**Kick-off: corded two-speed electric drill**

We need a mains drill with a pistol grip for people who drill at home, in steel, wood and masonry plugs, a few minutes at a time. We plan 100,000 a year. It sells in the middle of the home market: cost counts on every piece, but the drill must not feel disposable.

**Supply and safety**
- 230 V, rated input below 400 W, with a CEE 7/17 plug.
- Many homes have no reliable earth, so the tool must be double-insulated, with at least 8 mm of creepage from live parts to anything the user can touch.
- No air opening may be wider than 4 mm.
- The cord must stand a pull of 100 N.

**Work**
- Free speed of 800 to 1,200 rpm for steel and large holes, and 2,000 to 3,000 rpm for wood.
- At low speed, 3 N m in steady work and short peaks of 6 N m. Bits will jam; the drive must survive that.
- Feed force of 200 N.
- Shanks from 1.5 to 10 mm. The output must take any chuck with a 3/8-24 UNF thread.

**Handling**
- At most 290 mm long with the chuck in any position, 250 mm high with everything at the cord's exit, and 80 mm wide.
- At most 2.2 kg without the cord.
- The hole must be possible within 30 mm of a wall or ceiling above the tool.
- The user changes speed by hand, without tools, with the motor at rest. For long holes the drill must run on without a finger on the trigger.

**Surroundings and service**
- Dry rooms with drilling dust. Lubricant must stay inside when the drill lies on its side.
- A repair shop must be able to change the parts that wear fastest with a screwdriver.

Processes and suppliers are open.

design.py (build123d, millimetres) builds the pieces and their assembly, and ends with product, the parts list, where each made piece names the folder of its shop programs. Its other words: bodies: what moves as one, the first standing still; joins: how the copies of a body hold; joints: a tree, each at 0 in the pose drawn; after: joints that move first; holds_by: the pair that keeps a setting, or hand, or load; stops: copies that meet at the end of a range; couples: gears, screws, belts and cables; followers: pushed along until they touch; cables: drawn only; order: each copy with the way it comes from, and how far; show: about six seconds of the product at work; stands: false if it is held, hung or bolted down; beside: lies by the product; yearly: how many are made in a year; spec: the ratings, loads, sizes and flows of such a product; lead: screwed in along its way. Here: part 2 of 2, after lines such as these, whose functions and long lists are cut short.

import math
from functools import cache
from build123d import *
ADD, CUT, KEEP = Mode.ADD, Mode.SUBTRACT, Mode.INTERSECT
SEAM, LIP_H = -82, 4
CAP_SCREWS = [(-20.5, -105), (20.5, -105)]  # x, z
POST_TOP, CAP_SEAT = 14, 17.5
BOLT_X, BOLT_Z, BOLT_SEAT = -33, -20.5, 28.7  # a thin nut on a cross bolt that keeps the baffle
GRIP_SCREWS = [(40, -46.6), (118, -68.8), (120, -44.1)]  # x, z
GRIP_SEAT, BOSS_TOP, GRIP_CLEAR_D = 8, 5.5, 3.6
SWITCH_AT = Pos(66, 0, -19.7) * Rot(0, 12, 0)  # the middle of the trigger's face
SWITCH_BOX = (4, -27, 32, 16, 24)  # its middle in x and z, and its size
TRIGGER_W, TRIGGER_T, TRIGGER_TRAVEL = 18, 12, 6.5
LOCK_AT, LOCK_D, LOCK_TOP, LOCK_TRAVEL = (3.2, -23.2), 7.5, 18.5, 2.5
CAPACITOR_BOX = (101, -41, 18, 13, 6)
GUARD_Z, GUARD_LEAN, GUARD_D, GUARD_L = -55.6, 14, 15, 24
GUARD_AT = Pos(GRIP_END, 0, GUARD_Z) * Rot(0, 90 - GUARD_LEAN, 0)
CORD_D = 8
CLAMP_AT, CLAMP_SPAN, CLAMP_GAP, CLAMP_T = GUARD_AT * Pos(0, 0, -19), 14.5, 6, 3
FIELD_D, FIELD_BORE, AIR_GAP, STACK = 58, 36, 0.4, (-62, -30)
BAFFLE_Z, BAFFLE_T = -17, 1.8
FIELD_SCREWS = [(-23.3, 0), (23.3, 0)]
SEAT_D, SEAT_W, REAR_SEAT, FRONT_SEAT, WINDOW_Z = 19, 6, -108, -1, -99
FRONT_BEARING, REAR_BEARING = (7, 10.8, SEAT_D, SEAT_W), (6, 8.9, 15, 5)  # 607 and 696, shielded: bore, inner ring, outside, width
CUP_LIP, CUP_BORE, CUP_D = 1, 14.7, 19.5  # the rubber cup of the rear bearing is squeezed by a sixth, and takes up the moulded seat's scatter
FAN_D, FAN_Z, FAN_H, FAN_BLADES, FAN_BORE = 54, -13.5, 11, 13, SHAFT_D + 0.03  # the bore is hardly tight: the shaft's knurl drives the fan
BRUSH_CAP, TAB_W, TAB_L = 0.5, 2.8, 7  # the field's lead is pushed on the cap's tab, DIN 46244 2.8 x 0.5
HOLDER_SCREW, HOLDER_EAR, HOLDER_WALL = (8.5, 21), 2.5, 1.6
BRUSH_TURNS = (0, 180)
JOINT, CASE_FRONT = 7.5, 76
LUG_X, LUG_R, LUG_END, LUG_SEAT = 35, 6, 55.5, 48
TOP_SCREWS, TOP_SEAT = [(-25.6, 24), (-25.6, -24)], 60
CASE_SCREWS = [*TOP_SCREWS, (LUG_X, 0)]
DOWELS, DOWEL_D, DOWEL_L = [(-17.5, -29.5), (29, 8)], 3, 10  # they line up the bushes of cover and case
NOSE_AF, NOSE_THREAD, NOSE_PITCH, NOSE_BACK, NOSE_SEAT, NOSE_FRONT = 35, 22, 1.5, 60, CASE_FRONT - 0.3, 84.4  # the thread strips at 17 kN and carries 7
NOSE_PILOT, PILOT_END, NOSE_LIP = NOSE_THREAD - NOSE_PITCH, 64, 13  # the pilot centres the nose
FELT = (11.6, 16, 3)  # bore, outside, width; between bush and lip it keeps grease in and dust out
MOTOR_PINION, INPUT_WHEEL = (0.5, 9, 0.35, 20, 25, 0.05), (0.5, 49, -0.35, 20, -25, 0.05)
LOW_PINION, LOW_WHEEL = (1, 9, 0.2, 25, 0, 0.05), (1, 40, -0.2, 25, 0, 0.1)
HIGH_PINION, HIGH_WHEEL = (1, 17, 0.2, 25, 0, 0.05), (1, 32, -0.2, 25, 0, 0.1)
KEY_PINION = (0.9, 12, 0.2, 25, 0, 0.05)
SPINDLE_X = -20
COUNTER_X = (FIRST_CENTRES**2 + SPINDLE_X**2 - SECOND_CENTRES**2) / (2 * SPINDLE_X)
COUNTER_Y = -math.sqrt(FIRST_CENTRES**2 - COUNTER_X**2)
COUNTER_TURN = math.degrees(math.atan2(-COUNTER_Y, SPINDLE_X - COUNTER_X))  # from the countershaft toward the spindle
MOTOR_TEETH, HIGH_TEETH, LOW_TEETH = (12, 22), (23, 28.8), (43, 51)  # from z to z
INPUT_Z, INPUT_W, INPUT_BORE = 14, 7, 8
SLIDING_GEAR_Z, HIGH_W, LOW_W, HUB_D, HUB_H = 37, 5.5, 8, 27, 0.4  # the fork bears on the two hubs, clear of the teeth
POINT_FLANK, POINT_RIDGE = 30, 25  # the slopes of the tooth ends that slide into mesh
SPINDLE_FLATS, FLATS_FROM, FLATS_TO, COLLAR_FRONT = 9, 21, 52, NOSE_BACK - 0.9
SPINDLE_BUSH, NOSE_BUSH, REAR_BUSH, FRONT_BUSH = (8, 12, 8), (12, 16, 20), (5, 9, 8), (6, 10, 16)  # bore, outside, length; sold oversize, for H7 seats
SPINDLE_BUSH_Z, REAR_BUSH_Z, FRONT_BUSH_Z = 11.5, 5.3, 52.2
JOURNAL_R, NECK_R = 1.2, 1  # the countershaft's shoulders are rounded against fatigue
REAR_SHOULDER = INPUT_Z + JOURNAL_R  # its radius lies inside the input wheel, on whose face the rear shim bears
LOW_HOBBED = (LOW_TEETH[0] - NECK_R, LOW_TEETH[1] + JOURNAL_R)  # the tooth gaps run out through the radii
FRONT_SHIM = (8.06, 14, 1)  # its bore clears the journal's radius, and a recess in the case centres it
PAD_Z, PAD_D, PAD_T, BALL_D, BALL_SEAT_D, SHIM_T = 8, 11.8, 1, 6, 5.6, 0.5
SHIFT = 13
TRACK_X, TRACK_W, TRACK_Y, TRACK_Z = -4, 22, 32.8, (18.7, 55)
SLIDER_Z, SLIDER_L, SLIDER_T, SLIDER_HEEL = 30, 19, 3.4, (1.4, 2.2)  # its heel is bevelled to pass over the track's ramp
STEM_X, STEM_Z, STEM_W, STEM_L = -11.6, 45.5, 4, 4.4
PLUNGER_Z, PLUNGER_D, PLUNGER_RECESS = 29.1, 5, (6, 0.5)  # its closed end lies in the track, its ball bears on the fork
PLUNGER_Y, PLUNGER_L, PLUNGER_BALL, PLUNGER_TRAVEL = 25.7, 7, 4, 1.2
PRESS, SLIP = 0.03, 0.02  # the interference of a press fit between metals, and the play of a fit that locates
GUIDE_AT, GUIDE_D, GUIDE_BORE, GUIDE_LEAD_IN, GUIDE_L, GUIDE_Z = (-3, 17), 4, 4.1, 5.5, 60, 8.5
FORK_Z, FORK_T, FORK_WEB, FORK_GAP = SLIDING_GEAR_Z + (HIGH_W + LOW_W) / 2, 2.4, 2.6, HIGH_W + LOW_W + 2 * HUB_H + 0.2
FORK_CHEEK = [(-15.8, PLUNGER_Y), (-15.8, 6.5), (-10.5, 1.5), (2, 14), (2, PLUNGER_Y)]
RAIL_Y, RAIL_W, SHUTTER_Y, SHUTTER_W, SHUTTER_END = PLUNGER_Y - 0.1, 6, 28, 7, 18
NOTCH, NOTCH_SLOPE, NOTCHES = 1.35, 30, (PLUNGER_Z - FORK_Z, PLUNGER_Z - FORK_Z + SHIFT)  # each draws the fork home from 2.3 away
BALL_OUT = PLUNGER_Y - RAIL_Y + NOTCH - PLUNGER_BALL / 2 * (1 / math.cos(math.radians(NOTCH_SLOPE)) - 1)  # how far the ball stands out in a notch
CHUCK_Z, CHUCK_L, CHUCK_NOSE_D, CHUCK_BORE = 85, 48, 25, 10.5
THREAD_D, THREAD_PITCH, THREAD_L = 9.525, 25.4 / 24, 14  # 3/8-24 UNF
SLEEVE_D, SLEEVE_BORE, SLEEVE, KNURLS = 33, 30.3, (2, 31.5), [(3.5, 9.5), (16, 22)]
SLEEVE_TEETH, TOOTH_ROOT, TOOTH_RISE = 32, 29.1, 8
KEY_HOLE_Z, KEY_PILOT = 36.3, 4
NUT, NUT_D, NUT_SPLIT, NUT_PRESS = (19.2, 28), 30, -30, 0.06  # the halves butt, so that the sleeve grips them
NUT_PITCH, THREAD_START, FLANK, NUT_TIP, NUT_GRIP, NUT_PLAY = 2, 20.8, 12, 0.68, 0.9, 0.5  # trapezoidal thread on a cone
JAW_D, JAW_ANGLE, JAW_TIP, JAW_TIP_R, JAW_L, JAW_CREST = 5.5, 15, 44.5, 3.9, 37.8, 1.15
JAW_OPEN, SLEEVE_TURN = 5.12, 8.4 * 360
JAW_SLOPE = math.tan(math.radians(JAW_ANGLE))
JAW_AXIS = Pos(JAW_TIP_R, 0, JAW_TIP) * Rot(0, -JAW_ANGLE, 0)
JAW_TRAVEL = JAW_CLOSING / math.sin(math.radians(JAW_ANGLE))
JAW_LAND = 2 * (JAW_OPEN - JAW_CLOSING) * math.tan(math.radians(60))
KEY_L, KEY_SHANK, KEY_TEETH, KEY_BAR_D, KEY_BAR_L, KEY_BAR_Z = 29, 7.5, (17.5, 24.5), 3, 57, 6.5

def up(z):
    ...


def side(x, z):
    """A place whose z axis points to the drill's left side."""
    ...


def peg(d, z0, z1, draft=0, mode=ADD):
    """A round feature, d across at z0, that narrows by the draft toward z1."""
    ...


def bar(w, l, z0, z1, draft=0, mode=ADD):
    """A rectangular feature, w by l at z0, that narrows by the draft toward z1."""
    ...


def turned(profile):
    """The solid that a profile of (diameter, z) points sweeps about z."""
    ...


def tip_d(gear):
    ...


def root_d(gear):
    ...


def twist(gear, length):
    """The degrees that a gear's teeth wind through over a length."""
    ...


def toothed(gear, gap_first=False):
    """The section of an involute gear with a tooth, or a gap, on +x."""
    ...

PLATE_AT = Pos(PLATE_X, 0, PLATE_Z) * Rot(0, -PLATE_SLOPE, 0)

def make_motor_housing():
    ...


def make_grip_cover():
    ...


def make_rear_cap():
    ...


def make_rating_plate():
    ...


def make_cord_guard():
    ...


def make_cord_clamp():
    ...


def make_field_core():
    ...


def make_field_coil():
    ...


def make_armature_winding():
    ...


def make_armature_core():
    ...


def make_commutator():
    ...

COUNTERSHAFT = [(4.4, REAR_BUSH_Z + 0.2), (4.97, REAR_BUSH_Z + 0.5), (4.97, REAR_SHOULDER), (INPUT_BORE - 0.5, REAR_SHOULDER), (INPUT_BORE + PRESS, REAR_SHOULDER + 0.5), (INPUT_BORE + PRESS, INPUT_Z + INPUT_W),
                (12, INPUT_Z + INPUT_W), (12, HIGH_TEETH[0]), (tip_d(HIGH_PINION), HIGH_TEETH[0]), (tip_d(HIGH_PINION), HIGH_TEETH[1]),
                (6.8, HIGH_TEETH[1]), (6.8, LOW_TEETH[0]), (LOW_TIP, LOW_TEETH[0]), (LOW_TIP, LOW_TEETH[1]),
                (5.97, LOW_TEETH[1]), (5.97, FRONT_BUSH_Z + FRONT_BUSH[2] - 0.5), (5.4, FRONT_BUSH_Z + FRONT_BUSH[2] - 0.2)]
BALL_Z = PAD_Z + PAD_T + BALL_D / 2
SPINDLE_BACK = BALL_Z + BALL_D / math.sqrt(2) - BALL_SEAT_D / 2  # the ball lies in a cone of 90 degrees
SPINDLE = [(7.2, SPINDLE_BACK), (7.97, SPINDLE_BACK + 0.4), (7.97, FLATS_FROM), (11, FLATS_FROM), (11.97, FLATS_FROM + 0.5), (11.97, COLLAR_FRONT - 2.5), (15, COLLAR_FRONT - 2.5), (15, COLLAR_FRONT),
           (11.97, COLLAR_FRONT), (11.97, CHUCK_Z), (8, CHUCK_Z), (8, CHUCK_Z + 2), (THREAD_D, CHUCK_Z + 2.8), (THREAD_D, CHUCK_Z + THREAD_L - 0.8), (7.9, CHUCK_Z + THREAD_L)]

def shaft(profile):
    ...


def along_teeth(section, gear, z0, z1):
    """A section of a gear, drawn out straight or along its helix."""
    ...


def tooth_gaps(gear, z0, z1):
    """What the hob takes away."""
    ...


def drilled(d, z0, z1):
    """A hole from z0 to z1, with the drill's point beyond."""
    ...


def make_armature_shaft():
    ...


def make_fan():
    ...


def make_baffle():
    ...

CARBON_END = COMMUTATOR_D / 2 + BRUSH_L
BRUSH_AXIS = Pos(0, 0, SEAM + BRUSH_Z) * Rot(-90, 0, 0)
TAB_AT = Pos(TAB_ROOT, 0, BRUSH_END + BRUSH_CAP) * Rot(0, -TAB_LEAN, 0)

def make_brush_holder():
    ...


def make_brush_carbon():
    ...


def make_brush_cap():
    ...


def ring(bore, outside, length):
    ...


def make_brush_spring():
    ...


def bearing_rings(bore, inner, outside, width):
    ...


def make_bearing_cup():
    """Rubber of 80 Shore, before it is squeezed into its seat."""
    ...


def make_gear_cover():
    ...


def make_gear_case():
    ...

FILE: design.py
NOSE = [(NOSE_PILOT - 1, NOSE_BACK), (NOSE_PILOT - SLIP, NOSE_BACK + 0.5), (NOSE_PILOT - SLIP, PILOT_END + 2), (NOSE_THREAD, PILOT_END + 2.7),
        (NOSE_THREAD, NOSE_SEAT - 3.5), (NOSE_THREAD - 2.2, NOSE_SEAT - 2.5), (NOSE_THREAD - 2.2, NOSE_SEAT),
        (NOSE_AF - 2, NOSE_SEAT), (NOSE_AF - 2, CASE_FRONT + 3), (NOSE_AF + 0.8, CASE_FRONT + 3), (NOSE_AF + 4, NOSE_FRONT - 0.6), (NOSE_AF + 4, NOSE_FRONT)]
FELT_Z = NOSE_BACK + NOSE_BUSH[2]

NOSE_BORE = [(NOSE_BUSH[1] + 0.6, NOSE_BACK), (NOSE_BUSH[1], NOSE_BACK + 0.5), (NOSE_BUSH[1], FELT_Z + FELT[2]), (NOSE_LIP, FELT_Z + FELT[2]), (NOSE_LIP, NOSE_FRONT)]


def make_nose():
    with BuildPart() as nose:
        with BuildSketch(Plane.XY.offset(NOSE_BACK)):
            RegularPolygon(NOSE_AF / 2, 6, major_radius=False)
        extrude(amount=NOSE_FRONT - NOSE_BACK)
        add(shaft(NOSE), mode=KEEP)
        add(shaft(NOSE_BORE), mode=CUT)
    return nose.part


def make_countershaft():
    with BuildPart() as part:
        add(shaft(COUNTERSHAFT))
        for z, radius in ((REAR_SHOULDER, JOURNAL_R), (HIGH_TEETH[1], NECK_R), (LOW_TEETH[0], NECK_R), (LOW_TEETH[1], JOURNAL_R)):
            fillet(part.edges().filter_by(GeomType.CIRCLE).filter_by_position(Axis.Z, z - 0.1, z + 0.1).sort_by(SortBy.RADIUS)[0], radius)
        add([tooth_gaps(HIGH_PINION, *HIGH_TEETH), tooth_gaps(LOW_PINION, *LOW_HOBBED)], mode=CUT)
    return part.part


def make_input_wheel():
    with BuildPart() as gear:
        add(along_teeth(toothed(INPUT_WHEEL), INPUT_WHEEL, 0, INPUT_W))
        peg(INPUT_BORE, 0, INPUT_W, mode=CUT)
    return gear.part


def drive_hole():
    with BuildSketch() as hole:
        Circle(6.06)
        Rectangle(14, SPINDLE_FLATS + 0.15, mode=KEEP)
    return hole.sketch


def sliding_wheel(gear, width):
    """One wheel of the sliding gear, from z = 0 down; on top are its hub and the pointed ends of its teeth."""
    root = root_d(gear) / 2
    half = math.pi * root / gear[1]
    with BuildPart() as bevel:
        with BuildSketch(Plane.YZ):
            Triangle(a=4.6 * half, B=POINT_FLANK, C=POINT_FLANK, rotation=180, align=(Align.CENTER, Align.MAX))
        extrude(amount=3.4, both=True)
    with BuildPart() as wheel:
        add(along_teeth(toothed(gear, gap_first=True), gear, -width, 0))
        with PolarLocations(root, gear[1]):
            add(up(-half * math.tan(math.radians(POINT_FLANK)) / math.cos(math.radians(POINT_RIDGE))) * Rot(0, POINT_RIDGE, 0) * bevel.part, mode=CUT)
        peg(HUB_D, -1, HUB_H, 30)
    return wheel.part


def make_sliding_gear():
    with BuildPart() as gear:
        add(Rot(180, 0, 0) * sliding_wheel(HIGH_WHEEL, HIGH_W))
        add(up(HIGH_W + LOW_W) * sliding_wheel(LOW_WHEEL, LOW_W))
        extrude(drive_hole(), HIGH_W + LOW_W + 1, both=True, mode=CUT)
    return gear.part


def make_spindle():
    with BuildPart() as spindle:
        add(shaft(SPINDLE))
        with GridLocations(0, SPINDLE_FLATS + 4, 1, 2):
            bar(14, 4, FLATS_FROM, FLATS_TO, mode=CUT)
        add(turned([(0, SPINDLE_BACK), (BALL_SEAT_D, SPINDLE_BACK), (0, SPINDLE_BACK + BALL_SEAT_D / 2)]), mode=CUT)
    return spindle.part


def make_thrust_pad():
    with BuildPart() as pad:
        peg(PAD_D, 0, PAD_T)
    return pad.part


FORK_HALF = FORK_GAP / 2 + FORK_T


def fork_outside():
    """Two cheeks under a web, which carries the detent's rail and a shutter that closes the case's slot."""
    left, right = FORK_CHEEK[0][0], FORK_CHEEK[-1][0]
    with BuildPart() as fork:
        with Locations(side((left + right) / 2, 0)):
            bar(right - left, 2 * FORK_HALF, RAIL_Y, 0, 0.6)
            bar(2 * (right - left), FORK_GAP, RAIL_Y - FORK_WEB, -1, -0.6, CUT)
        with BuildSketch() as cheek:
            Polygon(FORK_CHEEK, align=None)
            fillet(cheek.vertices().sort_by(Axis.Y)[:3], 3)
        extrude(amount=FORK_HALF, both=True, mode=KEEP)
        for x, w, z0, z1, y in ((TRACK_X, RAIL_W, NOTCHES[0] - 4, 1 - FORK_HALF, RAIL_Y - FORK_WEB), (STEM_X, SHUTTER_W, -FORK_HALF, SHUTTER_END, SHUTTER_Y)):
            with Locations(side(x, (z0 + z1) / 2)):
                bar(w, z1 - z0, RAIL_Y, y, 2)
    return fork.part


def fork_notches():
    """The notches of low and high gear."""
    with BuildPart() as notches:
        with BuildSketch(Plane.YZ.offset(TRACK_X)):
            with Locations([(RAIL_Y - NOTCH, z) for z in NOTCHES]):
                Triangle(a=6, B=NOTCH_SLOPE, C=NOTCH_SLOPE, rotation=90, align=(Align.CENTER, Align.MAX))
        extrude(amount=RAIL_W / 2 + 0.1, both=True)
    return notches.part


def stem_socket():
    with BuildPart() as socket:
        with Locations(side(STEM_X, STEM_Z - FORK_Z)):
            bar(STEM_W + 0.1, STEM_L + 0.1, SHUTTER_Y, RAIL_Y - FORK_WEB - 1, -0.6)
    return socket.part


def make_shift_fork():
    with BuildPart() as fork:
        add(fork_outside())
        add([fork_notches(), stem_socket()], mode=CUT)
        with Locations(GUIDE_AT):
            peg(GUIDE_BORE, -FORK_HALF, FORK_HALF, mode=CUT)
            peg(GUIDE_LEAD_IN, FORK_HALF, FORK_HALF - 1, 45, CUT)
    return fork.part


BARB_Y = RAIL_Y - FORK_WEB - TRACK_Y - 0.3

def make_slider():
    ribs = [(SLIDER_T - 0.5 * (k % 2), 1.2 + k * (SLIDER_L - 2.4) / 24) for k in range(25)]
    with BuildPart() as slider:
        with BuildSketch(Plane.YZ):
            Polygon((0, SLIDER_HEEL[1]), (SLIDER_HEEL[0], 0), (SLIDER_T - 0.9, 0), *ribs, (SLIDER_T - 0.9, SLIDER_L), (0, SLIDER_L), align=None)
        extrude(amount=TRACK_W / 2 - 0.25, both=True)
        with Locations(side(STEM_X - TRACK_X, STEM_Z - SLIDER_Z)):  # split stem with two barbs
            bar(STEM_W, STEM_L, 1, BARB_Y, 0.55)
            bar(STEM_W + 1.1, STEM_L - 0.2, BARB_Y, BARB_Y - 1.8, 22)
            bar(1.3, STEM_L + 1, 0, BARB_Y - 2, -0.6, CUT)
    return slider.part


# Chuck

def crest(z):
    """The radius of the open jaws' tooth tips."""
    return JAW_TIP_R + (JAW_TIP - z) * JAW_SLOPE + JAW_CREST / math.cos(math.radians(JAW_ANGLE))


WAIST_D, WAIST = 27.5, (5.5, 16.5)  # where the jaws' bores come out
CHUCK_BODY = [(SLEEVE_BORE - 1.1, 0), (SLEEVE_BORE - 0.1, 0.5), (SLEEVE_BORE - 0.1, WAIST[0]), (WAIST_D, WAIST[0]), (WAIST_D, WAIST[1]), (SLEEVE_BORE - 0.1, WAIST[1]),
              (SLEEVE_BORE - 0.1, NUT[0] - 0.4), (SLEEVE_BORE - 0.8, NUT[0] - 0.05), (16.8, NUT[0] - 0.05), (16.8, NUT[1] + 0.05),
              (CHUCK_NOSE_D, NUT[1] + 0.05), (CHUCK_NOSE_D, CHUCK_L - 3), (CHUCK_NOSE_D - 6, CHUCK_L)]
CHUCK_BORE_DEPTH, KEY_HOLE_DEPTH, TAP_HOLE, TAPPED = 17.5, 4.8, 8.5, 16


def make_chuck_body():
    with BuildPart() as body:
        add(shaft(CHUCK_BODY))
        peg(TAP_HOLE, 0, CHUCK_L, mode=CUT)
        peg(THREAD_D, 0, TAPPED, mode=CUT)
        add(drilled(CHUCK_BORE, CHUCK_L, CHUCK_L - CHUCK_BORE_DEPTH), mode=CUT)
        with PolarLocations(0, 3):
            add(JAW_AXIS * drilled(JAW_D + 0.1, 6, -JAW_L), mode=CUT)
        with PolarLocations(0, 3, start_angle=60):
            with Locations(Pos(0, 0, KEY_HOLE_Z) * Rot(0, 90, 0)):
                add(drilled(KEY_PILOT + 0.1, CHUCK_NOSE_D, CHUCK_NOSE_D / 2 - KEY_HOLE_DEPTH), mode=CUT)
                peg(6.2, CHUCK_NOSE_D / 2, CHUCK_NOSE_D / 2 - 2, 45, CUT)
    return body.part


def jaw_flanks():
    """What is taken off a jaw's point to leave its land between two flanks at 120 degrees."""
    drop = 4 * math.tan(math.radians(30))
    with BuildPart() as flanks:
        with BuildSketch():
            Polygon((JAW_OPEN, -JAW_LAND / 2), (JAW_OPEN, JAW_LAND / 2), (JAW_OPEN + drop, JAW_LAND / 2 + 4), (-5, JAW_LAND / 2 + 4), (-5, -JAW_LAND / 2 - 4), (JAW_OPEN + drop, -JAW_LAND / 2 - 4), align=None)
        extrude(amount=CHUCK_L)
    return flanks.part


def jaw_gaps(number):
    """The flat and the tooth gaps on a jaw's back; each jaw's lie a third of a pitch further on."""
    lead = math.degrees(math.atan(NUT_PITCH / (2 * math.pi * crest(sum(NUT) / 2))))
    with BuildPart() as gaps:
        with Locations(JAW_AXIS * Pos(JAW_CREST + 5, 0)):
            bar(10, 10, -JAW_L - 1, 0)
        bar(60, 60, 0, NUT[1] + 1.2, mode=KEEP)
        for k in range(-7, 4):
            z = THREAD_START + NUT_PITCH * (k + number / 3)
            with Locations(Pos(crest(z) - NUT_GRIP, 0, z) * Rot(lead, 0, 0) * Rot(0, 90, 0)):
                bar(NUT_TIP, 10, -0.55, 3, -FLANK)
    return gaps.part


def make_jaw(number):
    with BuildPart() as jaw:
        with Locations(JAW_AXIS):
            peg(JAW_D, -JAW_L, 2)
        bar(60, 60, 0, JAW_TIP, mode=KEEP)
        add([jaw_flanks(), jaw_gaps(number)], mode=CUT)
    return jaw.part


NUT_OUTSIDE = [(NUT_D - 0.5, NUT[0]), (NUT_D + NUT_PRESS, NUT[0] + 0.3), (NUT_D + NUT_PRESS, NUT[1] - 0.8), (NUT_D - 0.5, NUT[1])]


def make_nut_half(number, outside=NUT_OUTSIDE):
    rear, front = outside[0][1], outside[-1][1]
    with BuildPart() as half:
        add(shaft(outside))
        add(shaft([(2 * (crest(z) + NUT_PLAY), z) for z in (rear, front)]), mode=CUT)
        for turn in range(-number, 4 - number):
            for angle in range(180 * number - 10, 180 * number + 191, 20):
                z = THREAD_START + NUT_PITCH * (turn + (angle + NUT_SPLIT) / 360)
                with BuildSketch(Plane.XZ.rotated((0, 0, angle))):
                    with Locations((crest(z) - NUT_GRIP, z)):
                        Trapezoid(NUT_TIP + 3.6 * math.tan(math.radians(FLANK)), 1.8, 90 - FLANK, rotation=90, align=(Align.CENTER, Align.MAX))
            loft()
        with Locations(Rot(0, 0, 180 * number) * Pos(0, 20)):
            bar(40, 40, rear, front, mode=KEEP)
    return half.part


SLEEVE_OUTSIDE = [(SLEEVE_D - 1.2, SLEEVE[0]), (SLEEVE_D - 0.4, SLEEVE[0] + 0.4),
                  *(point for z0, z1 in KNURLS for point in ((SLEEVE_D - 0.4, z0 - 0.5), (SLEEVE_D, z0), (SLEEVE_D, z1), (SLEEVE_D - 0.4, z1 + 0.5))),
                  (SLEEVE_D - 0.4, 25), (SLEEVE_D - 1.8, SLEEVE[1])]
SLEEVE_INSIDE = [(SLEEVE_BORE, SLEEVE[0]), (SLEEVE_BORE, NUT[0] - 0.2), (NUT_D, NUT[0] + 0.4), (NUT_D, NUT[1]), (CHUCK_NOSE_D + 0.2, NUT[1]), (CHUCK_NOSE_D + 0.2, SLEEVE[1])]


def make_sleeve():
    with BuildPart() as gap:
        with BuildSketch(Plane.YZ):
            Triangle(a=3, B=60, C=60, rotation=180, align=(Align.CENTER, Align.MAX))
        extrude(amount=3.6, both=True)
    with BuildPart() as sleeve:
        add(turned(SLEEVE_OUTSIDE + SLEEVE_INSIDE[::-1]))
        with PolarLocations(SLEEVE_D / 2 - 1, SLEEVE_TEETH):
            add(Pos(0, 0, TOOTH_ROOT) * Rot(0, TOOTH_RISE, 0) * gap.part, mode=CUT)
    return sleeve.part


KEY = [(KEY_SHANK - 1, 0), (KEY_SHANK, 0.5), (KEY_SHANK, KEY_TEETH[0]), (8.4, KEY_TEETH[0]), (tip_d(KEY_PINION), KEY_TEETH[0] + 2), (tip_d(KEY_PINION), KEY_TEETH[1] - 2.5),
       (9.6, KEY_TEETH[1]), (KEY_PILOT - 0.05, KEY_TEETH[1]), (KEY_PILOT - 0.05, KEY_L - 0.5), (KEY_PILOT - 1, KEY_L)]


def make_key():
    with BuildPart() as key:
        add(shaft(KEY))
        add(tooth_gaps(KEY_PINION, *KEY_TEETH), mode=CUT)  # straight teeth on a cone, which mesh 1.7 deep with the sleeve as with a crown wheel
        with Locations(side(0, KEY_BAR_Z)):
            peg(KEY_BAR_D - PRESS, -KEY_SHANK, KEY_SHANK, mode=CUT)
    return key.part


def pin(d, length):
    return shaft([(d - 0.8, 0), (d, 0.4), (d, length - 0.4), (d - 0.8, length)])


def make_key_bar():
    return pin(KEY_BAR_D, KEY_BAR_L)


# Bought parts

def screw(d, length, pointed=True):
    """A pan head screw with a cross recess: self-tapping, or ISO 7045."""
    head, high = 1.9 * d, (0.83 if pointed else 0.74) * d
    tip = [(0.2 * d, -length), (d, 0.8 * d - length)] if pointed else [(0.76 * d, -length), (d, 0.12 * d - length)]
    with BuildPart() as part:
        add(shaft([*tip, (d, 0), (head, 0), (head, 0.55 * high), (0.85 * head, 0.85 * high), (0.6 * head, high)]))
        with PolarLocations(0, 2, angular_range=180):
            bar(d, 0.25 * d, high, 0.35 * high, 6, CUT)
    return part.part


def make_nut():
    with BuildPart() as nut:
        with BuildSketch():
            RegularPolygon(4, 6, major_radius=False)
        extrude(amount=2.5)
        add(turned([(5, 0), (8, 0), (9.4, 0.5), (9.4, 2), (8, 2.5), (5, 2.5)]), mode=KEEP)
    return nut.part


def ball(d):
    with BuildPart() as part:
        Sphere(d / 2)
    return part.part


def make_plunger():
    with BuildPart() as plunger:
        peg(PLUNGER_D, 0, -PLUNGER_L)
        fillet(plunger.edges().group_by(Axis.Z)[0], 1)
        chamfer(plunger.edges().group_by(Axis.Z)[-1], 0.2)
        peg(PLUNGER_BALL + 0.05, 0, -PLUNGER_BALL - 0.05, mode=CUT)
    return plunger.part


TERMINALS, TERMINAL_Y = [-18, -24, -30, -36], 1  # along the switch's lower end: two in, two out


def make_switch_body():
    x, z, w, t, l = SWITCH_BOX
    with BuildPart() as body:
        with Locations((x, 0)):
            bar(w, t, z - l / 2, z + l / 2)
        bar(TRIGGER_W + 0.2, TRIGGER_T + 0.2, 0, -17 - TRIGGER_TRAVEL, mode=CUT)
        with Locations(side(*LOCK_AT)):
            peg(3.2, t / 2 - LOCK_TRAVEL - 1, t / 2, mode=CUT)
        with Locations([Pos(x + w / 2, TERMINAL_Y, at) * Rot(0, 90, 0) for at in TERMINALS]):
            peg(3.2, 0, -6, mode=CUT)
    return body.part


def make_trigger():
    with BuildPart() as trigger:
        bar(TRIGGER_W, TRIGGER_T, 2, -17)
        with Locations(side(0, 34.3)):
            peg(70, -TRIGGER_T, TRIGGER_T, mode=CUT)  # hollow for the finger
        fillet(trigger.faces().sort_by(Axis.Z)[-1].edges(), 0.8)
        with Locations(up(TRIGGER_TRAVEL) * side(*LOCK_AT)):
            peg(3.2, SWITCH_BOX[3] / 2 - LOCK_TRAVEL - 1, TRIGGER_T, mode=CUT)  # for the lock's pin; the catch and the springs are the unit's own
    return trigger.part


def make_lock_button():
    with BuildPart() as button:
        peg(LOCK_D, LOCK_TOP, SWITCH_BOX[3] / 2 + LOCK_TRAVEL)
        fillet(button.edges().group_by(Axis.Z)[-1], 1)
        peg(3, SWITCH_BOX[3] / 2 - 0.5, LOCK_TOP - 1)
    return button.part


def make_capacitor():
    with BuildPart() as capacitor:
        Box(*CAPACITOR_BOX[2:])
    return capacitor.part


def make_plug():
    """Angled plug CEE 7/17; its face lies on z = 0, the cord leaves toward -x."""
    with BuildPart() as plug:
        add(shaft([(36.8, 0), (36.8, 17.5), (38.5, 17.5), (38.5, 21), (35, 22), (35, 33)]))
        fillet(plug.edges().group_by(Axis.Z)[-1], 8)
        with GridLocations(36.8, 0, 2, 1):
            bar(22.8, 7.5, 0, 17.5, mode=CUT)  # channels for the socket's earth clips or earth pin
        with GridLocations(0, 36.8, 1, 2):
            bar(5.4, 5, 0, 17.5, mode=CUT)  # grooves for its guide ribs
        with Locations(Pos(0, 0, 27) * Rot(0, -90, 0)):
            peg(15, 0, 38, 2)
            peg(CORD_D, 30, 38, mode=CUT)
    return plug.part


def make_plug_pin():
    with BuildPart() as part:
        peg(4.8, 0, -19)
        fillet(part.edges().group_by(Axis.Z)[0], 1.8)
    return part.part


DRILL = Pos(0, 0, 34) * Rot(0, 8, 0) * Rot(90, 0, 0)
TO_MOTOR = math.degrees(math.atan2(-COUNTER_Y, -COUNTER_X))
MOTOR_TURN = TO_MOTOR + 180 + 180 / MOTOR_PINION[1] + (TO_MOTOR - COUNTER_TURN) * INPUT_WHEEL[1] / MOTOR_PINION[1] - twist(MOTOR_PINION, INPUT_Z - MOTOR_TEETH[0])
ON_MOTOR = DRILL * Rot(0, 0, MOTOR_TURN)
ON_COUNTER = DRILL * Pos(COUNTER_X, COUNTER_Y) * Rot(0, 0, COUNTER_TURN)
ON_SPINDLE = DRILL * Pos(SPINDLE_X, 0) * Rot(0, 0, COUNTER_TURN + 180)
ON_CHUCK = DRILL * Pos(SPINDLE_X, 0, CHUCK_Z) * Rot(0, 0, 50)
ON_NUT = ON_CHUCK * Rot(0, 0, NUT_SPLIT)
ON_SWITCH = DRILL * SWITCH_AT
ON_PLUNGER = DRILL * side(TRACK_X, PLUNGER_Z) * up(PLUNGER_Y) * Rot(180, 0, 0)
ON_BRUSH = [DRILL * Rot(0, 0, turn) for turn in BRUSH_TURNS]
ON_KEY = Pos(233.3, 111, 3.7) * Rot(0, 0, -60) * Rot(0, 82.4, 0)
ON_PLUG = Pos(176, 211.5, 17.3) * Rot(0, 0, -5) * Rot(0, -28, 0)


if __name__ == "__main__":
    coil, holder, carbon, brush_spring, brush_cap = make_field_coil(), make_brush_holder(), make_brush_carbon(), make_brush_spring(), make_brush_cap()
    case_screw, field_screw, grip_screw, short_screw, holder_screw = screw(4.2, 75), screw(3.5, 45), screw(2.9, 16), screw(2.9, 13), screw(2.9, 9.5)
    plug_pin, dowel, (rear_inner, rear_outer), (front_inner, front_outer) = make_plug_pin(), pin(DOWEL_D, DOWEL_L), bearing_rings(*REAR_BEARING), bearing_rings(*FRONT_BEARING)
    assembly = Compound(children=[
        DRILL * make_motor_housing(),  # Motor housing-1
        DRILL * make_grip_cover(),  # Grip cover-1
        DRILL * make_rear_cap(),  # Rear cap-1
        DRILL * PLATE_AT * make_rating_plate(),  # Rating plate-1
        DRILL * side(BOLT_X, BOLT_Z) * Rot(180, 0, 0) * up(BOLT_SEAT) * screw(5, 60, False),  # Cross bolt-1
        DRILL * side(BOLT_X, BOLT_Z) * up(BOLT_SEAT) * Rot(0, 0, 30) * make_nut(),  # Cross nut-1
        *[DRILL * side(*at) * up(GRIP_SEAT) * grip_screw for at in GRIP_SCREWS],  # Grip screw
        *[DRILL * side(*at) * up(CAP_SEAT) * short_screw for at in CAP_SCREWS],  # Cap screw
        *[DRILL * Pos(*at, seat) * case_screw for at, seat in zip(CASE_SCREWS, (TOP_SEAT, TOP_SEAT, LUG_SEAT))],  # Case screw
        DRILL * make_field_core(),  # Field core-1
        *[place * coil for place in ON_BRUSH],  # Field coil
        *[DRILL * Pos(*at, STACK[1]) * field_screw for at in FIELD_SCREWS],  # Field screw
        DRILL * up(BAFFLE_Z) * make_baffle(),  # Baffle-1
        ON_MOTOR * make_armature_shaft(),  # Armature shaft-1
        ON_MOTOR * make_armature_core(),  # Armature core-1
        ON_MOTOR * make_armature_winding(),  # Armature winding-1
        ON_MOTOR * make_commutator(),  # Commutator-1
        ON_MOTOR * up(FAN_Z) * make_fan(),  # Fan-1
        DRILL * up(REAR_SEAT) * make_bearing_cup(),  # Bearing cup-1
        DRILL * up(REAR_SEAT + CUP_LIP) * rear_inner,  # Rear bearing inner ring-1
        DRILL * up(REAR_SEAT + CUP_LIP) * rear_outer,  # Rear bearing outer ring-1
        DRILL * up(FRONT_SEAT) * front_inner,  # Front bearing inner ring-1
        DRILL * up(FRONT_SEAT) * front_outer,  # Front bearing outer ring-1
        *[place * up(SEAM) * holder for place in ON_BRUSH],  # Brush holder
        *[place * BRUSH_AXIS * carbon for place in ON_BRUSH],  # Carbon brush
        *[place * BRUSH_AXIS * up(CARBON_END) * brush_spring for place in ON_BRUSH],  # Brush spring
        *[place * BRUSH_AXIS * brush_cap for place in ON_BRUSH],  # Brush terminal
        *[place * Pos(*HOLDER_SCREW, SEAM - HOLDER_EAR) * Rot(180, 0, 0) * holder_screw for place in ON_BRUSH],  # Holder screw
        DRILL * make_gear_cover(),  # Gear cover-1
        DRILL * make_gear_case(),  # Gear case-1
        *[DRILL * Pos(*at, JOINT - DOWEL_L / 2) * dowel for at in DOWELS],  # Dowel
        DRILL * Pos(SPINDLE_X, 0) * make_nose(),  # Nose-1
        ON_COUNTER * make_countershaft(),  # Countershaft-1
        ON_COUNTER * up(INPUT_Z) * make_input_wheel(),  # Input wheel-1
        ON_COUNTER * up(REAR_BUSH_Z) * ring(*REAR_BUSH),  # Rear counter bush-1
        ON_COUNTER * up(FRONT_BUSH_Z) * ring(*FRONT_BUSH),  # Front counter bush-1
        ON_COUNTER * up(INPUT_Z - SHIM_T - 0.1) * ring(5.06, 10, SHIM_T),  # Rear counter shim-1
        ON_COUNTER * up(LOW_TEETH[1] + 0.1) * ring(*FRONT_SHIM),  # Front counter shim-1
        ON_SPINDLE * make_spindle(),  # Spindle-1
        ON_SPINDLE * up(SLIDING_GEAR_Z) * make_sliding_gear(),  # Sliding gear-1
        ON_SPINDLE * up(SPINDLE_BUSH_Z) * ring(*SPINDLE_BUSH),  # Spindle bush-1
        ON_SPINDLE * up(NOSE_BACK) * ring(*NOSE_BUSH),  # Nose bush-1
        ON_SPINDLE * up(FELT_Z) * ring(*FELT),  # Felt ring-1
        ON_SPINDLE * up(COLLAR_FRONT + 0.2) * ring(12.06, 18, SHIM_T),  # Spindle shim-1
        ON_SPINDLE * up(BALL_Z) * ball(BALL_D),  # Thrust ball-1
        ON_SPINDLE * up(PAD_Z) * make_thrust_pad(),  # Thrust pad-1
        DRILL * Pos(*GUIDE_AT, GUIDE_Z) * pin(GUIDE_D, GUIDE_L),  # Guide pin-1
        DRILL * up(FORK_Z) * make_shift_fork(),  # Shift fork-1
        DRILL * Pos(TRACK_X, TRACK_Y + 0.1, SLIDER_Z) * make_slider(),  # Slider-1
        ON_PLUNGER * make_plunger(),  # Detent plunger-1
        ON_PLUNGER * up(BALL_OUT - PLUNGER_BALL / 2) * ball(PLUNGER_BALL),  # Detent ball-1
        ON_CHUCK * make_chuck_body(),  # Chuck body-1
        ON_CHUCK * make_jaw(0),  # First jaw-1
        ON_CHUCK * Rot(0, 0, 120) * make_jaw(1),  # Second jaw-1
        ON_CHUCK * Rot(0, 0, 240) * make_jaw(2),  # Third jaw-1
        ON_NUT * make_nut_half(0),  # First nut half-1
        ON_NUT * make_nut_half(1),  # Second nut half-1
        ON_CHUCK * make_sleeve(),  # Chuck sleeve-1
        ON_SWITCH * make_switch_body(),  # Switch body-1
        ON_SWITCH * make_trigger(),  # Trigger-1
        ON_SWITCH * side(*LOCK_AT) * make_lock_button(),  # Lock button-1
        DRILL * Pos(CAPACITOR_BOX[0], 0, CAPACITOR_BOX[1]) * make_capacitor(),  # Capacitor-1

        DRILL * GUARD_AT * make_cord_guard(),  # Cord guard-1
        DRILL * CLAMP_AT * side(0, 0) * up(CLAMP_GAP / 2) * make_cord_clamp(),  # Cord clamp-1
        *[DRILL * CLAMP_AT * side(x, 0) * up(CLAMP_GAP / 2 + CLAMP_T) * short_screw for x in (-CLAMP_SPAN / 2, CLAMP_SPAN / 2)],  # Clamp screw
        ON_PLUG * make_plug(),  # Plug-1
        *[ON_PLUG * Pos(0, y) * plug_pin for y in (-9.5, 9.5)],  # Plug pin
        ON_KEY * make_key(),  # Chuck key-1
        ON_KEY * side(0, KEY_BAR_Z) * up(-KEY_BAR_L / 2) * make_key_bar(),  # Key bar-1
    ])


def at(place, x=0, y=0, z=0):
    return [round(v, 3) for v in (place * Pos(x, y, z)).position]


def way(place, x, y, z):
    return [round(v, 5) for v in (place * Pos(x, y, z)).position - place.position]


def made(name, material, finish):
    return {name: {"folder": name.lower().replace(" ", "_"), "material": material, "finish": finish}}


def bought(name, material, finish, grams, *pieces):
    return {piece: {"bought": name, "material": material, "finish": finish, "grams": grams} for piece in pieces}


def path(place, *points):
    return [at(place, *point) for point in points]


def cable(d, finish, points):
    """A cable through points; at each it heads midway between the way in and the way out."""
    legs = [(Vector(b) - Vector(a)).normalized() for a, b in zip(points, points[1:])]
    return {"d": d, "finish": finish, "through": [["frame", list(p), list((a + b).normalized())] for p, a, b in zip(points, [legs[0], *legs], [*legs, legs[-1]])]}


def terminal(k, y=0):
    """The way out of one of the switch's terminals."""
    return path(ON_SWITCH, *((x, TERMINAL_Y + y, TERMINALS[k]) for x in (14, 19, 22)))


def put(copies, direction=None, travel=40):
    return {"put": copies.split(", ")} | ({"from": direction, "travel": travel} if direction else {})


FRONT, BACK, LEFT, RIGHT = (way(DRILL, *v) for v in ((0, 0, 1), (0, 0, -1), (0, 1, 0), (0, -1, 0)))
ORANGE, NYLON, CASE_STEEL = "#f4650f plastic", "PA6-GF30 V0", "case-hardening steel 16MnCr5"
JAWS = ["First jaw", "Second jaw", "Third jaw"]
FIELD, ARMATURE = "wound field of a universal motor 230 V 350 W, 58 x 32, with thermal fuse", "wound armature of a universal motor 230 V 350 W, 35 x 32, bore 8"
BRUSH, SWITCH = "motor carbon brush 5 x 8 x 10, with spring of 1.5 N and cap with 2.8 mm tab", "power tool trigger switch, 2-pole, 4 A 250 V, lock button"
PLUNGER, PLUG = "press-fit ball plunger, plain, 5 x 7, stroke 1.2, 12 to 20 N", "angled mains plug CEE 7/17, 16 A, 2 m cord 2 x 1.5 mm2"
BRONZE = ("sintered bronze SINT-A50, oil-soaked", "bronze")

CORD = [(180, 37, 4), (168, 10, 4), (140, -20, 4), (103, -50, 6), (74, -91, 14), (56, -132, 22), (53, -158, 16), (63, -165, 5), (82, -144, 4), (107, -112, 5), (132, -93, 14),
        (145, -118, 30), (141, -160, 34), (131, -187, 28), (114, -205, 17), (102, -190, 11), (116, -149, 14), (133, -109, 4), (137, -86, 7), (125, -80, 23), (108, -97, 34),
        (87, -136, 34), (73, -165, 22), (75, -178, 7), (107, -163, 4), (141, -145, 4), (167, -132, 12), (208, -144, 7), (242, -174, 4), (253, -207, 4), (230, -233, 4),
        (196, -219, 4), (177, -178, 4), (165, -129, 4), (163, -67, 4), (176, -31, 4), (208, -4, 4), (218, 16, 4), (204, 42, 4), (178, 62, 4), (144, 88, 4), (109, 124, 4), (88, 153, 4),
        (88, 171, 5), (102, 199, 9)]
STRING = [(133, 84, 1), (139, 84, 4), (143, 88, 9), (149, 89, 4), (173, 95, 1), (214, 105, 1), (228, 104, 7), (238, 102, 10), (243, 105, 5), (239, 101, 1), (230, 100, 7),
          (214, 102, 1), (173, 93, 1), (151, 86, 4), (146, 86, 9), (141, 82, 4), (135, 87, 1)]
CORD_END = DRILL * CLAMP_AT * up(-7)

# Mains, switch, field coil, brush, armature, brush, field coil, switch, mains; double insulated, so no earth
WIRES = [
    cable(2.5, "brown plastic", terminal(0) + path(DRILL, (92, 2, -48), (110, 2, -55)) + path(CORD_END, (-1.4, 0, -4), (-1.4, 0, 0))),
    cable(2.5, "blue plastic", terminal(1) + path(DRILL, (92, 0, -52), (110, 0, -58)) + path(CORD_END, (1.4, 0, -4), (1.4, 0, 0))),
    *[cable(0.6, "tin", terminal(k, aside) + path(DRILL, (89, y, CAPACITOR_BOX[1]), (92, y, CAPACITOR_BOX[1]))) for k, aside, y in ((0, 1, 3), (1, -1, -1))],
    cable(1.6, "black plastic", terminal(2) + path(DRILL, (86, 2, -61), (78, 2, -67), (55, 2, -63), (36, 7, -65), (27, 11, -67), (20.5, 9.2, -67))),
    cable(1.6, "black plastic", terminal(3) + path(DRILL, (80, 0, -63), (72, 0, -63), (49, 0, -61), (36, -7, -65), (27, -11, -67), (20.5, -9.2, -67))),
    *[cable(1.4, "red plastic", path(place, (-17, 14.5, -72), (-16, 16, -75), (-10, 22, -79), (-10, 23, -84)) + path(place * BRUSH_AXIS * TAB_AT, (1 - TAB_L, 0, -BRUSH_CAP))) for place in ON_BRUSH],
]

product = {
    "name": "Corded two-speed drill",
    "yearly": 100000,
    "pieces": {
        **made("Motor housing", NYLON, ORANGE),
        **made("Grip cover", NYLON, ORANGE),
        **made("Rear cap", NYLON, ORANGE),
        **made("Rating plate", "aluminium 1050-H14", "#45484e paint"),
        **made("Baffle", NYLON, "black plastic"),
        **made("Fan", "PA6-GF30", "black plastic"),
        **made("Armature shaft", CASE_STEEL, "steel"),
        **made("Brush holder", "bakelite", "#3a2418 plastic"),
        **made("Gear cover", "aluminium A380", "aluminium"),
        **made("Gear case", "aluminium A380", "#d5dde2 paint"),
        **made("Nose", "free-cutting steel 11SMnPb30", "zinc steel"),
        **made("Countershaft", CASE_STEEL, "steel"),
        **made("Input wheel", "alloy steel 42CrMo4", "steel"),
        **made("Spindle", "alloy steel 42CrMo4", "steel"),
        **made("Sliding gear", "sintered steel", "grey steel"),
        **made("Thrust pad", "tool steel O1", "steel"),
        **made("Shift fork", "zinc", "zinc"),
        **made("Slider", "acetal (POM)", "#55565f plastic"),
        **made("Chuck body", "steel C45", "steel"),
        **made(JAWS[0], CASE_STEEL, "steel"),
        **made(JAWS[1], CASE_STEEL, "steel"),
        **made(JAWS[2], CASE_STEEL, "steel"),
        **made("First nut half", CASE_STEEL, "steel"),
        **made("Second nut half", CASE_STEEL, "steel"),
        **made("Chuck sleeve", CASE_STEEL, "grey steel"),
        **made("Chuck key", "steel C45", "zinc steel"),
        **made("Key bar", "alloy steel 42CrMo4", "zinc steel"),
        **made("Cord guard", "rubber CR", "black rubber"),
        **made("Cord clamp", NYLON, "black plastic"),
        **made("Bearing cup", "rubber NBR", "black rubber"),
        **bought(FIELD, "silicon steel", "grey steel", 265, "Field core"),
        **bought(FIELD, "copper", "copper", 50, "Field coil"),
        **bought(ARMATURE, "silicon steel", "grey steel", 165, "Armature core"),
        **bought(ARMATURE, "copper", "copper", 90, "Armature winding"),
        **bought(ARMATURE, "copper", "copper", 22, "Commutator"),
        **bought(BRUSH, "carbon graphite", "black", 0.7, "Carbon brush"),
        **bought(BRUSH, "spring steel", "steel", 0.2, "Brush spring"),
        **bought(BRUSH, "brass", "brass", 0.33, "Brush terminal"),
        **bought(SWITCH, "pa6", "black plastic", 20, "Switch body"),
        **bought(SWITCH, "pa6", "#4d505c plastic", 3, "Trigger"),
        **bought(SWITCH, "pa6", "#5c5f68 plastic", 0.5, "Lock button"),
        **bought("suppression capacitor X2 100 nF 275 V, 18 x 13 x 6, leads", "PP film", "yellow plastic", 2, "Capacitor"),
        **bought(PLUG, "pvc", "#77704f plastic", 190, "Plug"),
        **bought(PLUG, "brass, nickel plated", "nickel", 3, "Plug pin"),
        **bought(PLUNGER, "stainless steel", "steel", 0.6, "Detent plunger"),
        **bought(PLUNGER, "hardened steel", "steel", 0.26, "Detent ball"),
        **bought("sintered bronze bush 5 x 9 x 8", *BRONZE, 2.3, "Rear counter bush"),
        **bought("sintered bronze bush 6 x 10 x 16", *BRONZE, 5.3, "Front counter bush"),
        **bought("sintered bronze bush 8 x 12 x 8", *BRONZE, 3.3, "Spindle bush"),
        **bought("sintered bronze bush 12 x 16 x 20", *BRONZE, 11.6, "Nose bush"),
        **bought("felt sealing ring for a 12 mm shaft, 16 x 3, oil-soaked", "felt", "#cfc8b4 felt", 0.1, "Felt ring"),
        **bought("shim ring 5 x 10 x 0.5, steel, DIN 988", "steel", "steel", 0.2, "Rear counter shim"),
        **bought("shim ring 8 x 14 x 1, steel, DIN 988", "steel", "steel", 0.8, "Front counter shim"),
        **bought("shim ring 12 x 18 x 0.5, steel, DIN 988", "steel", "steel", 0.6, "Spindle shim"),
        **{piece: {"bought": name} for piece, name in {
            "Rear bearing inner ring": "BEARING 696", "Rear bearing outer ring": "BEARING 696", "Front bearing inner ring": "BEARING 607", "Front bearing outer ring": "BEARING 607",
            "Cross bolt": "ISO7045 M5x60", "Cross nut": "ISO4035 M5", "Grip screw": "TAPPING 2.9x16", "Cap screw": "TAPPING 2.9x13", "Clamp screw": "TAPPING 2.9x13",
            "Holder screw": "TAPPING 2.9x9.5", "Field screw": "TAPPING 3.5x45", "Case screw": "TAPPING 4.2x75", "Thrust ball": "BALL 6", "Guide pin": "ISO2338 4x60",
            "Dowel": "ISO2338 3x10"}.items()},
    },
    "bodies": {
        "frame": ["Motor housing-1"],
        "armature": ["Armature shaft-1", "Armature core-1", "Armature winding-1", "Commutator-1", "Fan-1", "Rear bearing inner ring-1", "Front bearing inner ring-1"],
        "countershaft": ["Countershaft-1", "Input wheel-1"],
        "spindle": ["Spindle-1", "Thrust ball-1", "Chuck body-1"],
        "sliding gear": ["Sliding gear-1"],
        "slider": ["Slider-1", "Shift fork-1"],
        "detent": ["Detent ball-1"],
        "sleeve": ["Chuck sleeve-1", "First nut half-1", "Second nut half-1"],
        **{jaw.lower(): [jaw + "-1"] for jaw in JAWS},
        "trigger": ["Trigger-1"],
        "lock": ["Lock button-1"],
    },
    "joins": [[f"Dowel-{k}", "Gear cover-1", "press"] for k in (1, 2)] + [[a + "-1", b + "-1", how] for a, b, how in (
        ("Rating plate", "Motor housing", "glue"), ("Armature core", "Armature shaft", "press"), ("Fan", "Armature shaft", "press"),
        ("Bearing cup", "Motor housing", "press"), ("Rear bearing inner ring", "Armature shaft", "press"), ("Front bearing inner ring", "Armature shaft", "press"),
        ("Input wheel", "Countershaft", "press"), ("Rear counter bush", "Gear cover", "press"), ("Spindle bush", "Gear cover", "press"), ("Guide pin", "Gear case", "press"),
        ("Front counter bush", "Gear case", "press"), ("Detent plunger", "Gear case", "press"), ("Nose bush", "Nose", "press"), ("Slider", "Shift fork", "snap"),
        ("First nut half", "Chuck sleeve", "press"), ("Second nut half", "Chuck sleeve", "press"), ("Key bar", "Chuck key", "press"),
        ("Nose", "Gear case", "glue"), ("Cross nut", "Cross bolt", "glue"))],  # these two are screwed, with thread-locking compound
    "joints": [
        {"name": "motor", "type": "hinge", "on": "frame", "moves": "armature", "at": at(DRILL), "axis": FRONT},
        {"name": "countershaft", "type": "hinge", "on": "frame", "moves": "countershaft", "at": at(ON_COUNTER, z=INPUT_Z), "axis": FRONT},
        {"name": "spindle", "type": "hinge", "on": "frame", "moves": "spindle", "at": at(ON_SPINDLE, z=NOSE_BACK), "axis": FRONT},
        {"name": "gear", "type": "slide", "on": "spindle", "moves": "sliding gear", "at": at(ON_SPINDLE, z=FORK_Z), "axis": BACK, "range": [0, SHIFT]},
        {"name": "shift", "type": "slide", "on": "frame", "moves": "slider", "at": at(DRILL, *GUIDE_AT, FORK_Z), "axis": BACK, "range": [0, SHIFT], "holds_by": ["Detent ball-1", "Shift fork-1"]},
        {"name": "detent", "type": "slide", "on": "frame", "moves": "detent", "at": at(ON_PLUNGER), "axis": LEFT, "range": [BALL_OUT - PLUNGER_TRAVEL, BALL_OUT]},
        {"name": "chuck", "type": "hinge", "on": "spindle", "moves": "sleeve", "at": at(ON_CHUCK, z=NUT[0]), "axis": BACK, "range": [0, SLEEVE_TURN]},
        *[{"name": jaw.lower(), "type": "slide", "on": "spindle", "moves": jaw.lower(), "at": at(ON_CHUCK * Rot(0, 0, 120 * k) * JAW_AXIS),
           "axis": way(ON_CHUCK * Rot(0, 0, 120 * k) * JAW_AXIS, 0, 0, 1), "range": [0, JAW_TRAVEL]} for k, jaw in enumerate(JAWS)],
        {"name": "trigger", "type": "slide", "on": "frame", "moves": "trigger", "at": at(ON_SWITCH), "axis": way(ON_SWITCH, 0, 0, -1), "range": [0, TRIGGER_TRAVEL]},
        {"name": "lock", "type": "slide", "on": "frame", "moves": "lock", "at": at(ON_SWITCH * side(*LOCK_AT), z=LOCK_TOP), "axis": RIGHT, "range": [0, LOCK_TRAVEL], "after": {"trigger": TRIGGER_TRAVEL}},
    ],
    "stops": [{"joint": "shift", "at": end, "between": ["Slider-1", "Gear case-1"]} for end in (0, SHIFT)]
    + [{"joint": "first jaw", "at": 0, "between": ["First jaw-1", "Chuck body-1"]}, {"joint": "first jaw", "at": JAW_TRAVEL, "between": ["First jaw-1", "Second jaw-1"]}],
    "couples": [
        {"follows": "countershaft", "drive": "motor", "ratio": -MOTOR_PINION[1] / INPUT_WHEEL[1], "between": ["Input wheel-1", "Armature shaft-1"]},
        # Low gear. With the slider back the mesh is 17 teeth to 32, and between the two there is none
        {"follows": "spindle", "drive": "countershaft", "ratio": -LOW_PINION[1] / LOW_WHEEL[1], "between": ["Sliding gear-1", "Countershaft-1"]},
        {"follows": "gear", "drive": "shift", "ratio": 1, "between": ["Sliding gear-1", "Shift fork-1"]},
        *[{"follows": jaw.lower(), "drive": "chuck", "ratio": JAW_TRAVEL / SLEEVE_TURN, "between": [jaw + "-1", half + " nut half-1"]} for jaw, half in zip(JAWS, ("First", "First", "Second"))],
    ],
    "followers": [{"joint": "detent", "between": ["Detent ball-1", "Shift fork-1"], "toward": -1}],
    "cables": [cable(CORD_D, "#6b6448 plastic", [at(CORD_END), *path(DRILL * GUARD_AT, (0, 0, 0), (0, 0, GUARD_L)), *CORD, *path(ON_PLUG, (-38, 0, 27), (-30, 0, 27))]),
               cable(2, "white plastic", STRING), *WIRES],
    "order": [
        {"group": "chuck", "steps": [
            put("Chuck body-1"), *[put(jaw + "-1", way(ON_CHUCK * Rot(0, 0, 120 * k) * JAW_AXIS, 0, 0, 1), 45) for k, jaw in enumerate(JAWS)],
            put("First nut half-1", way(ON_NUT, 0, 1, 0), 20), put("Second nut half-1", way(ON_NUT, 0, -1, 0), 20), put("Chuck sleeve-1", FRONT, 50)]},
        {"group": "armature", "steps": [  # the winder presses core and commutator on this shaft, and then winds, skims and balances it
            put("Armature shaft-1"), put("Armature core-1, Armature winding-1, Commutator-1", BACK, 100), put("Fan-1", FRONT),
            put("Rear bearing inner ring-1, Rear bearing outer ring-1", BACK, 10), put("Front bearing inner ring-1, Front bearing outer ring-1", FRONT, 25)]},
        {"group": "nose", "steps": [put("Nose-1"), put("Felt ring-1", BACK, 30), put("Nose bush-1", BACK, 25)]},
        {"group": "spindle", "steps": [put("Spindle-1"), put("Spindle shim-1", FRONT, 45)]},
        {"group": "countershaft", "steps": [put("Countershaft-1"), put("Input wheel-1", BACK, 25)]},
        {"group": "shifter", "steps": [put("Sliding gear-1"), put("Shift fork-1", LEFT, 20)]},
        {"group": "cover", "steps": [put("Gear cover-1"), put("Thrust pad-1", FRONT, 15), put("Spindle bush-1, Rear counter bush-1, Dowel-1, Dowel-2", FRONT, 15)]},
        {"group": "gearbox", "steps": [  # a third of it is filled with grease before the cover goes on
            put("Gear case-1"), put("Front counter bush-1, Guide pin-1", BACK, 65), put("@nose", FRONT, 20), put("Front counter shim-1", BACK, 60), put("@spindle", BACK, 95), put("@shifter", BACK, 60),
            put("@countershaft", BACK, 65), put("Rear counter shim-1, Thrust ball-1", BACK, 10), put("@cover", BACK, 20), put("Detent plunger-1, Detent ball-1", LEFT, 15), put("Slider-1", LEFT, 15),
            put("@armature", BACK, 30) | {"lead": 360 / twist(MOTOR_PINION, 1), "at": at(DRILL)}]},
        *[{"group": f"brush {k}", "steps": [put(f"Brush holder-{k}"), put(f"Carbon brush-{k}, Brush spring-{k}, Brush terminal-{k}", inward, 20)]} for k, inward in ((1, RIGHT), (2, LEFT))],
        {"group": "key", "steps": [put("Chuck key-1"), put("Key bar-1", way(ON_KEY, 0, 1, 0), 35)]},
        put("Motor housing-1"), put("Bearing cup-1", FRONT, 110), put("Field core-1, Field coil-1, Field coil-2", FRONT, 75), put("Field screw-1, Field screw-2", FRONT, 80), put("Baffle-1", FRONT, 30),
        put("Cross bolt-1", RIGHT, 70), put("Cross nut-1", LEFT, 10), put("@gearbox", FRONT, 110), put("Case screw-1, Case screw-2, Case screw-3", FRONT, 95),
        *[put(f"@brush {k}") | {"path": [way(place, 0, 0, -LIP_H - 0.3), way(place, 0, 25, 0)]} for k, place in enumerate(ON_BRUSH, 1)],
        put("Holder screw-1, Holder screw-2", BACK, 35), put("Rear cap-1", BACK), put("Cap screw-1, Cap screw-2", LEFT, 30),
        # The cord is threaded through its guard and all wires are connected before clamp and cover go on
        put("Switch body-1, Trigger-1, Lock button-1", LEFT), put("Capacitor-1, Cord guard-1", LEFT), put("Cord clamp-1", LEFT), put("Clamp screw-1, Clamp screw-2", LEFT),
        put("Grip cover-1", LEFT), put("Grip screw-1, Grip screw-2, Grip screw-3", LEFT), put("Rating plate-1", way(DRILL, -1, 0, 0), 15), put("@chuck", FRONT, 15),
        put("Plug-1, Plug pin-1, Plug pin-2", [0, 0, 1]), put("@key", [0, 0, 1]),
    ],
    "show": [
        {"move": {"chuck": 4 * 360}, "seconds": 1.5},
        {"move": {"trigger": TRIGGER_TRAVEL}, "seconds": 0.3},
        {"move": {"motor": 10 * 360 * INPUT_WHEEL[1] / MOTOR_PINION[1]}, "seconds": 2.5, "steady": True},
        {"move": {"trigger": 0}, "seconds": 0.3},
        {"move": {"shift": SHIFT}, "seconds": 0.7},
        {"move": {"shift": 0}, "seconds": 0.7},
    ],
    "stands": False,
    "beside": ["Chuck key-1", "Key bar-1"],
    "spec": {"volts": 230, "watts": 350, "grams": 1900, "mates": [["Spindle-1", "3/8-24"]],
             "loads": [{"on": "Chuck body-1", "newtons": 200, "way": BACK}, {"joint": "spindle", "newton_metres": 6}]},
}
for piece, male, d, pitch, x, z0, z1 in (("Spindle", True, THREAD_D, THREAD_PITCH, 0, CHUCK_Z + 2, CHUCK_Z + THREAD_L), ("Chuck body", False, THREAD_D, THREAD_PITCH, 0, 0, TAPPED),
                                         ("Nose", True, NOSE_THREAD, NOSE_PITCH, 0, PILOT_END + 2, NOSE_SEAT - 2.5), ("Gear case", False, NOSE_THREAD, NOSE_PITCH, SPINDLE_X, PILOT_END, NOSE_SEAT)):
    product["pieces"][piece]["threads"] = [{"male": male, "d": d, "pitch": pitch, "from": [x, 0, z0], "to": [x, 0, z1]}]
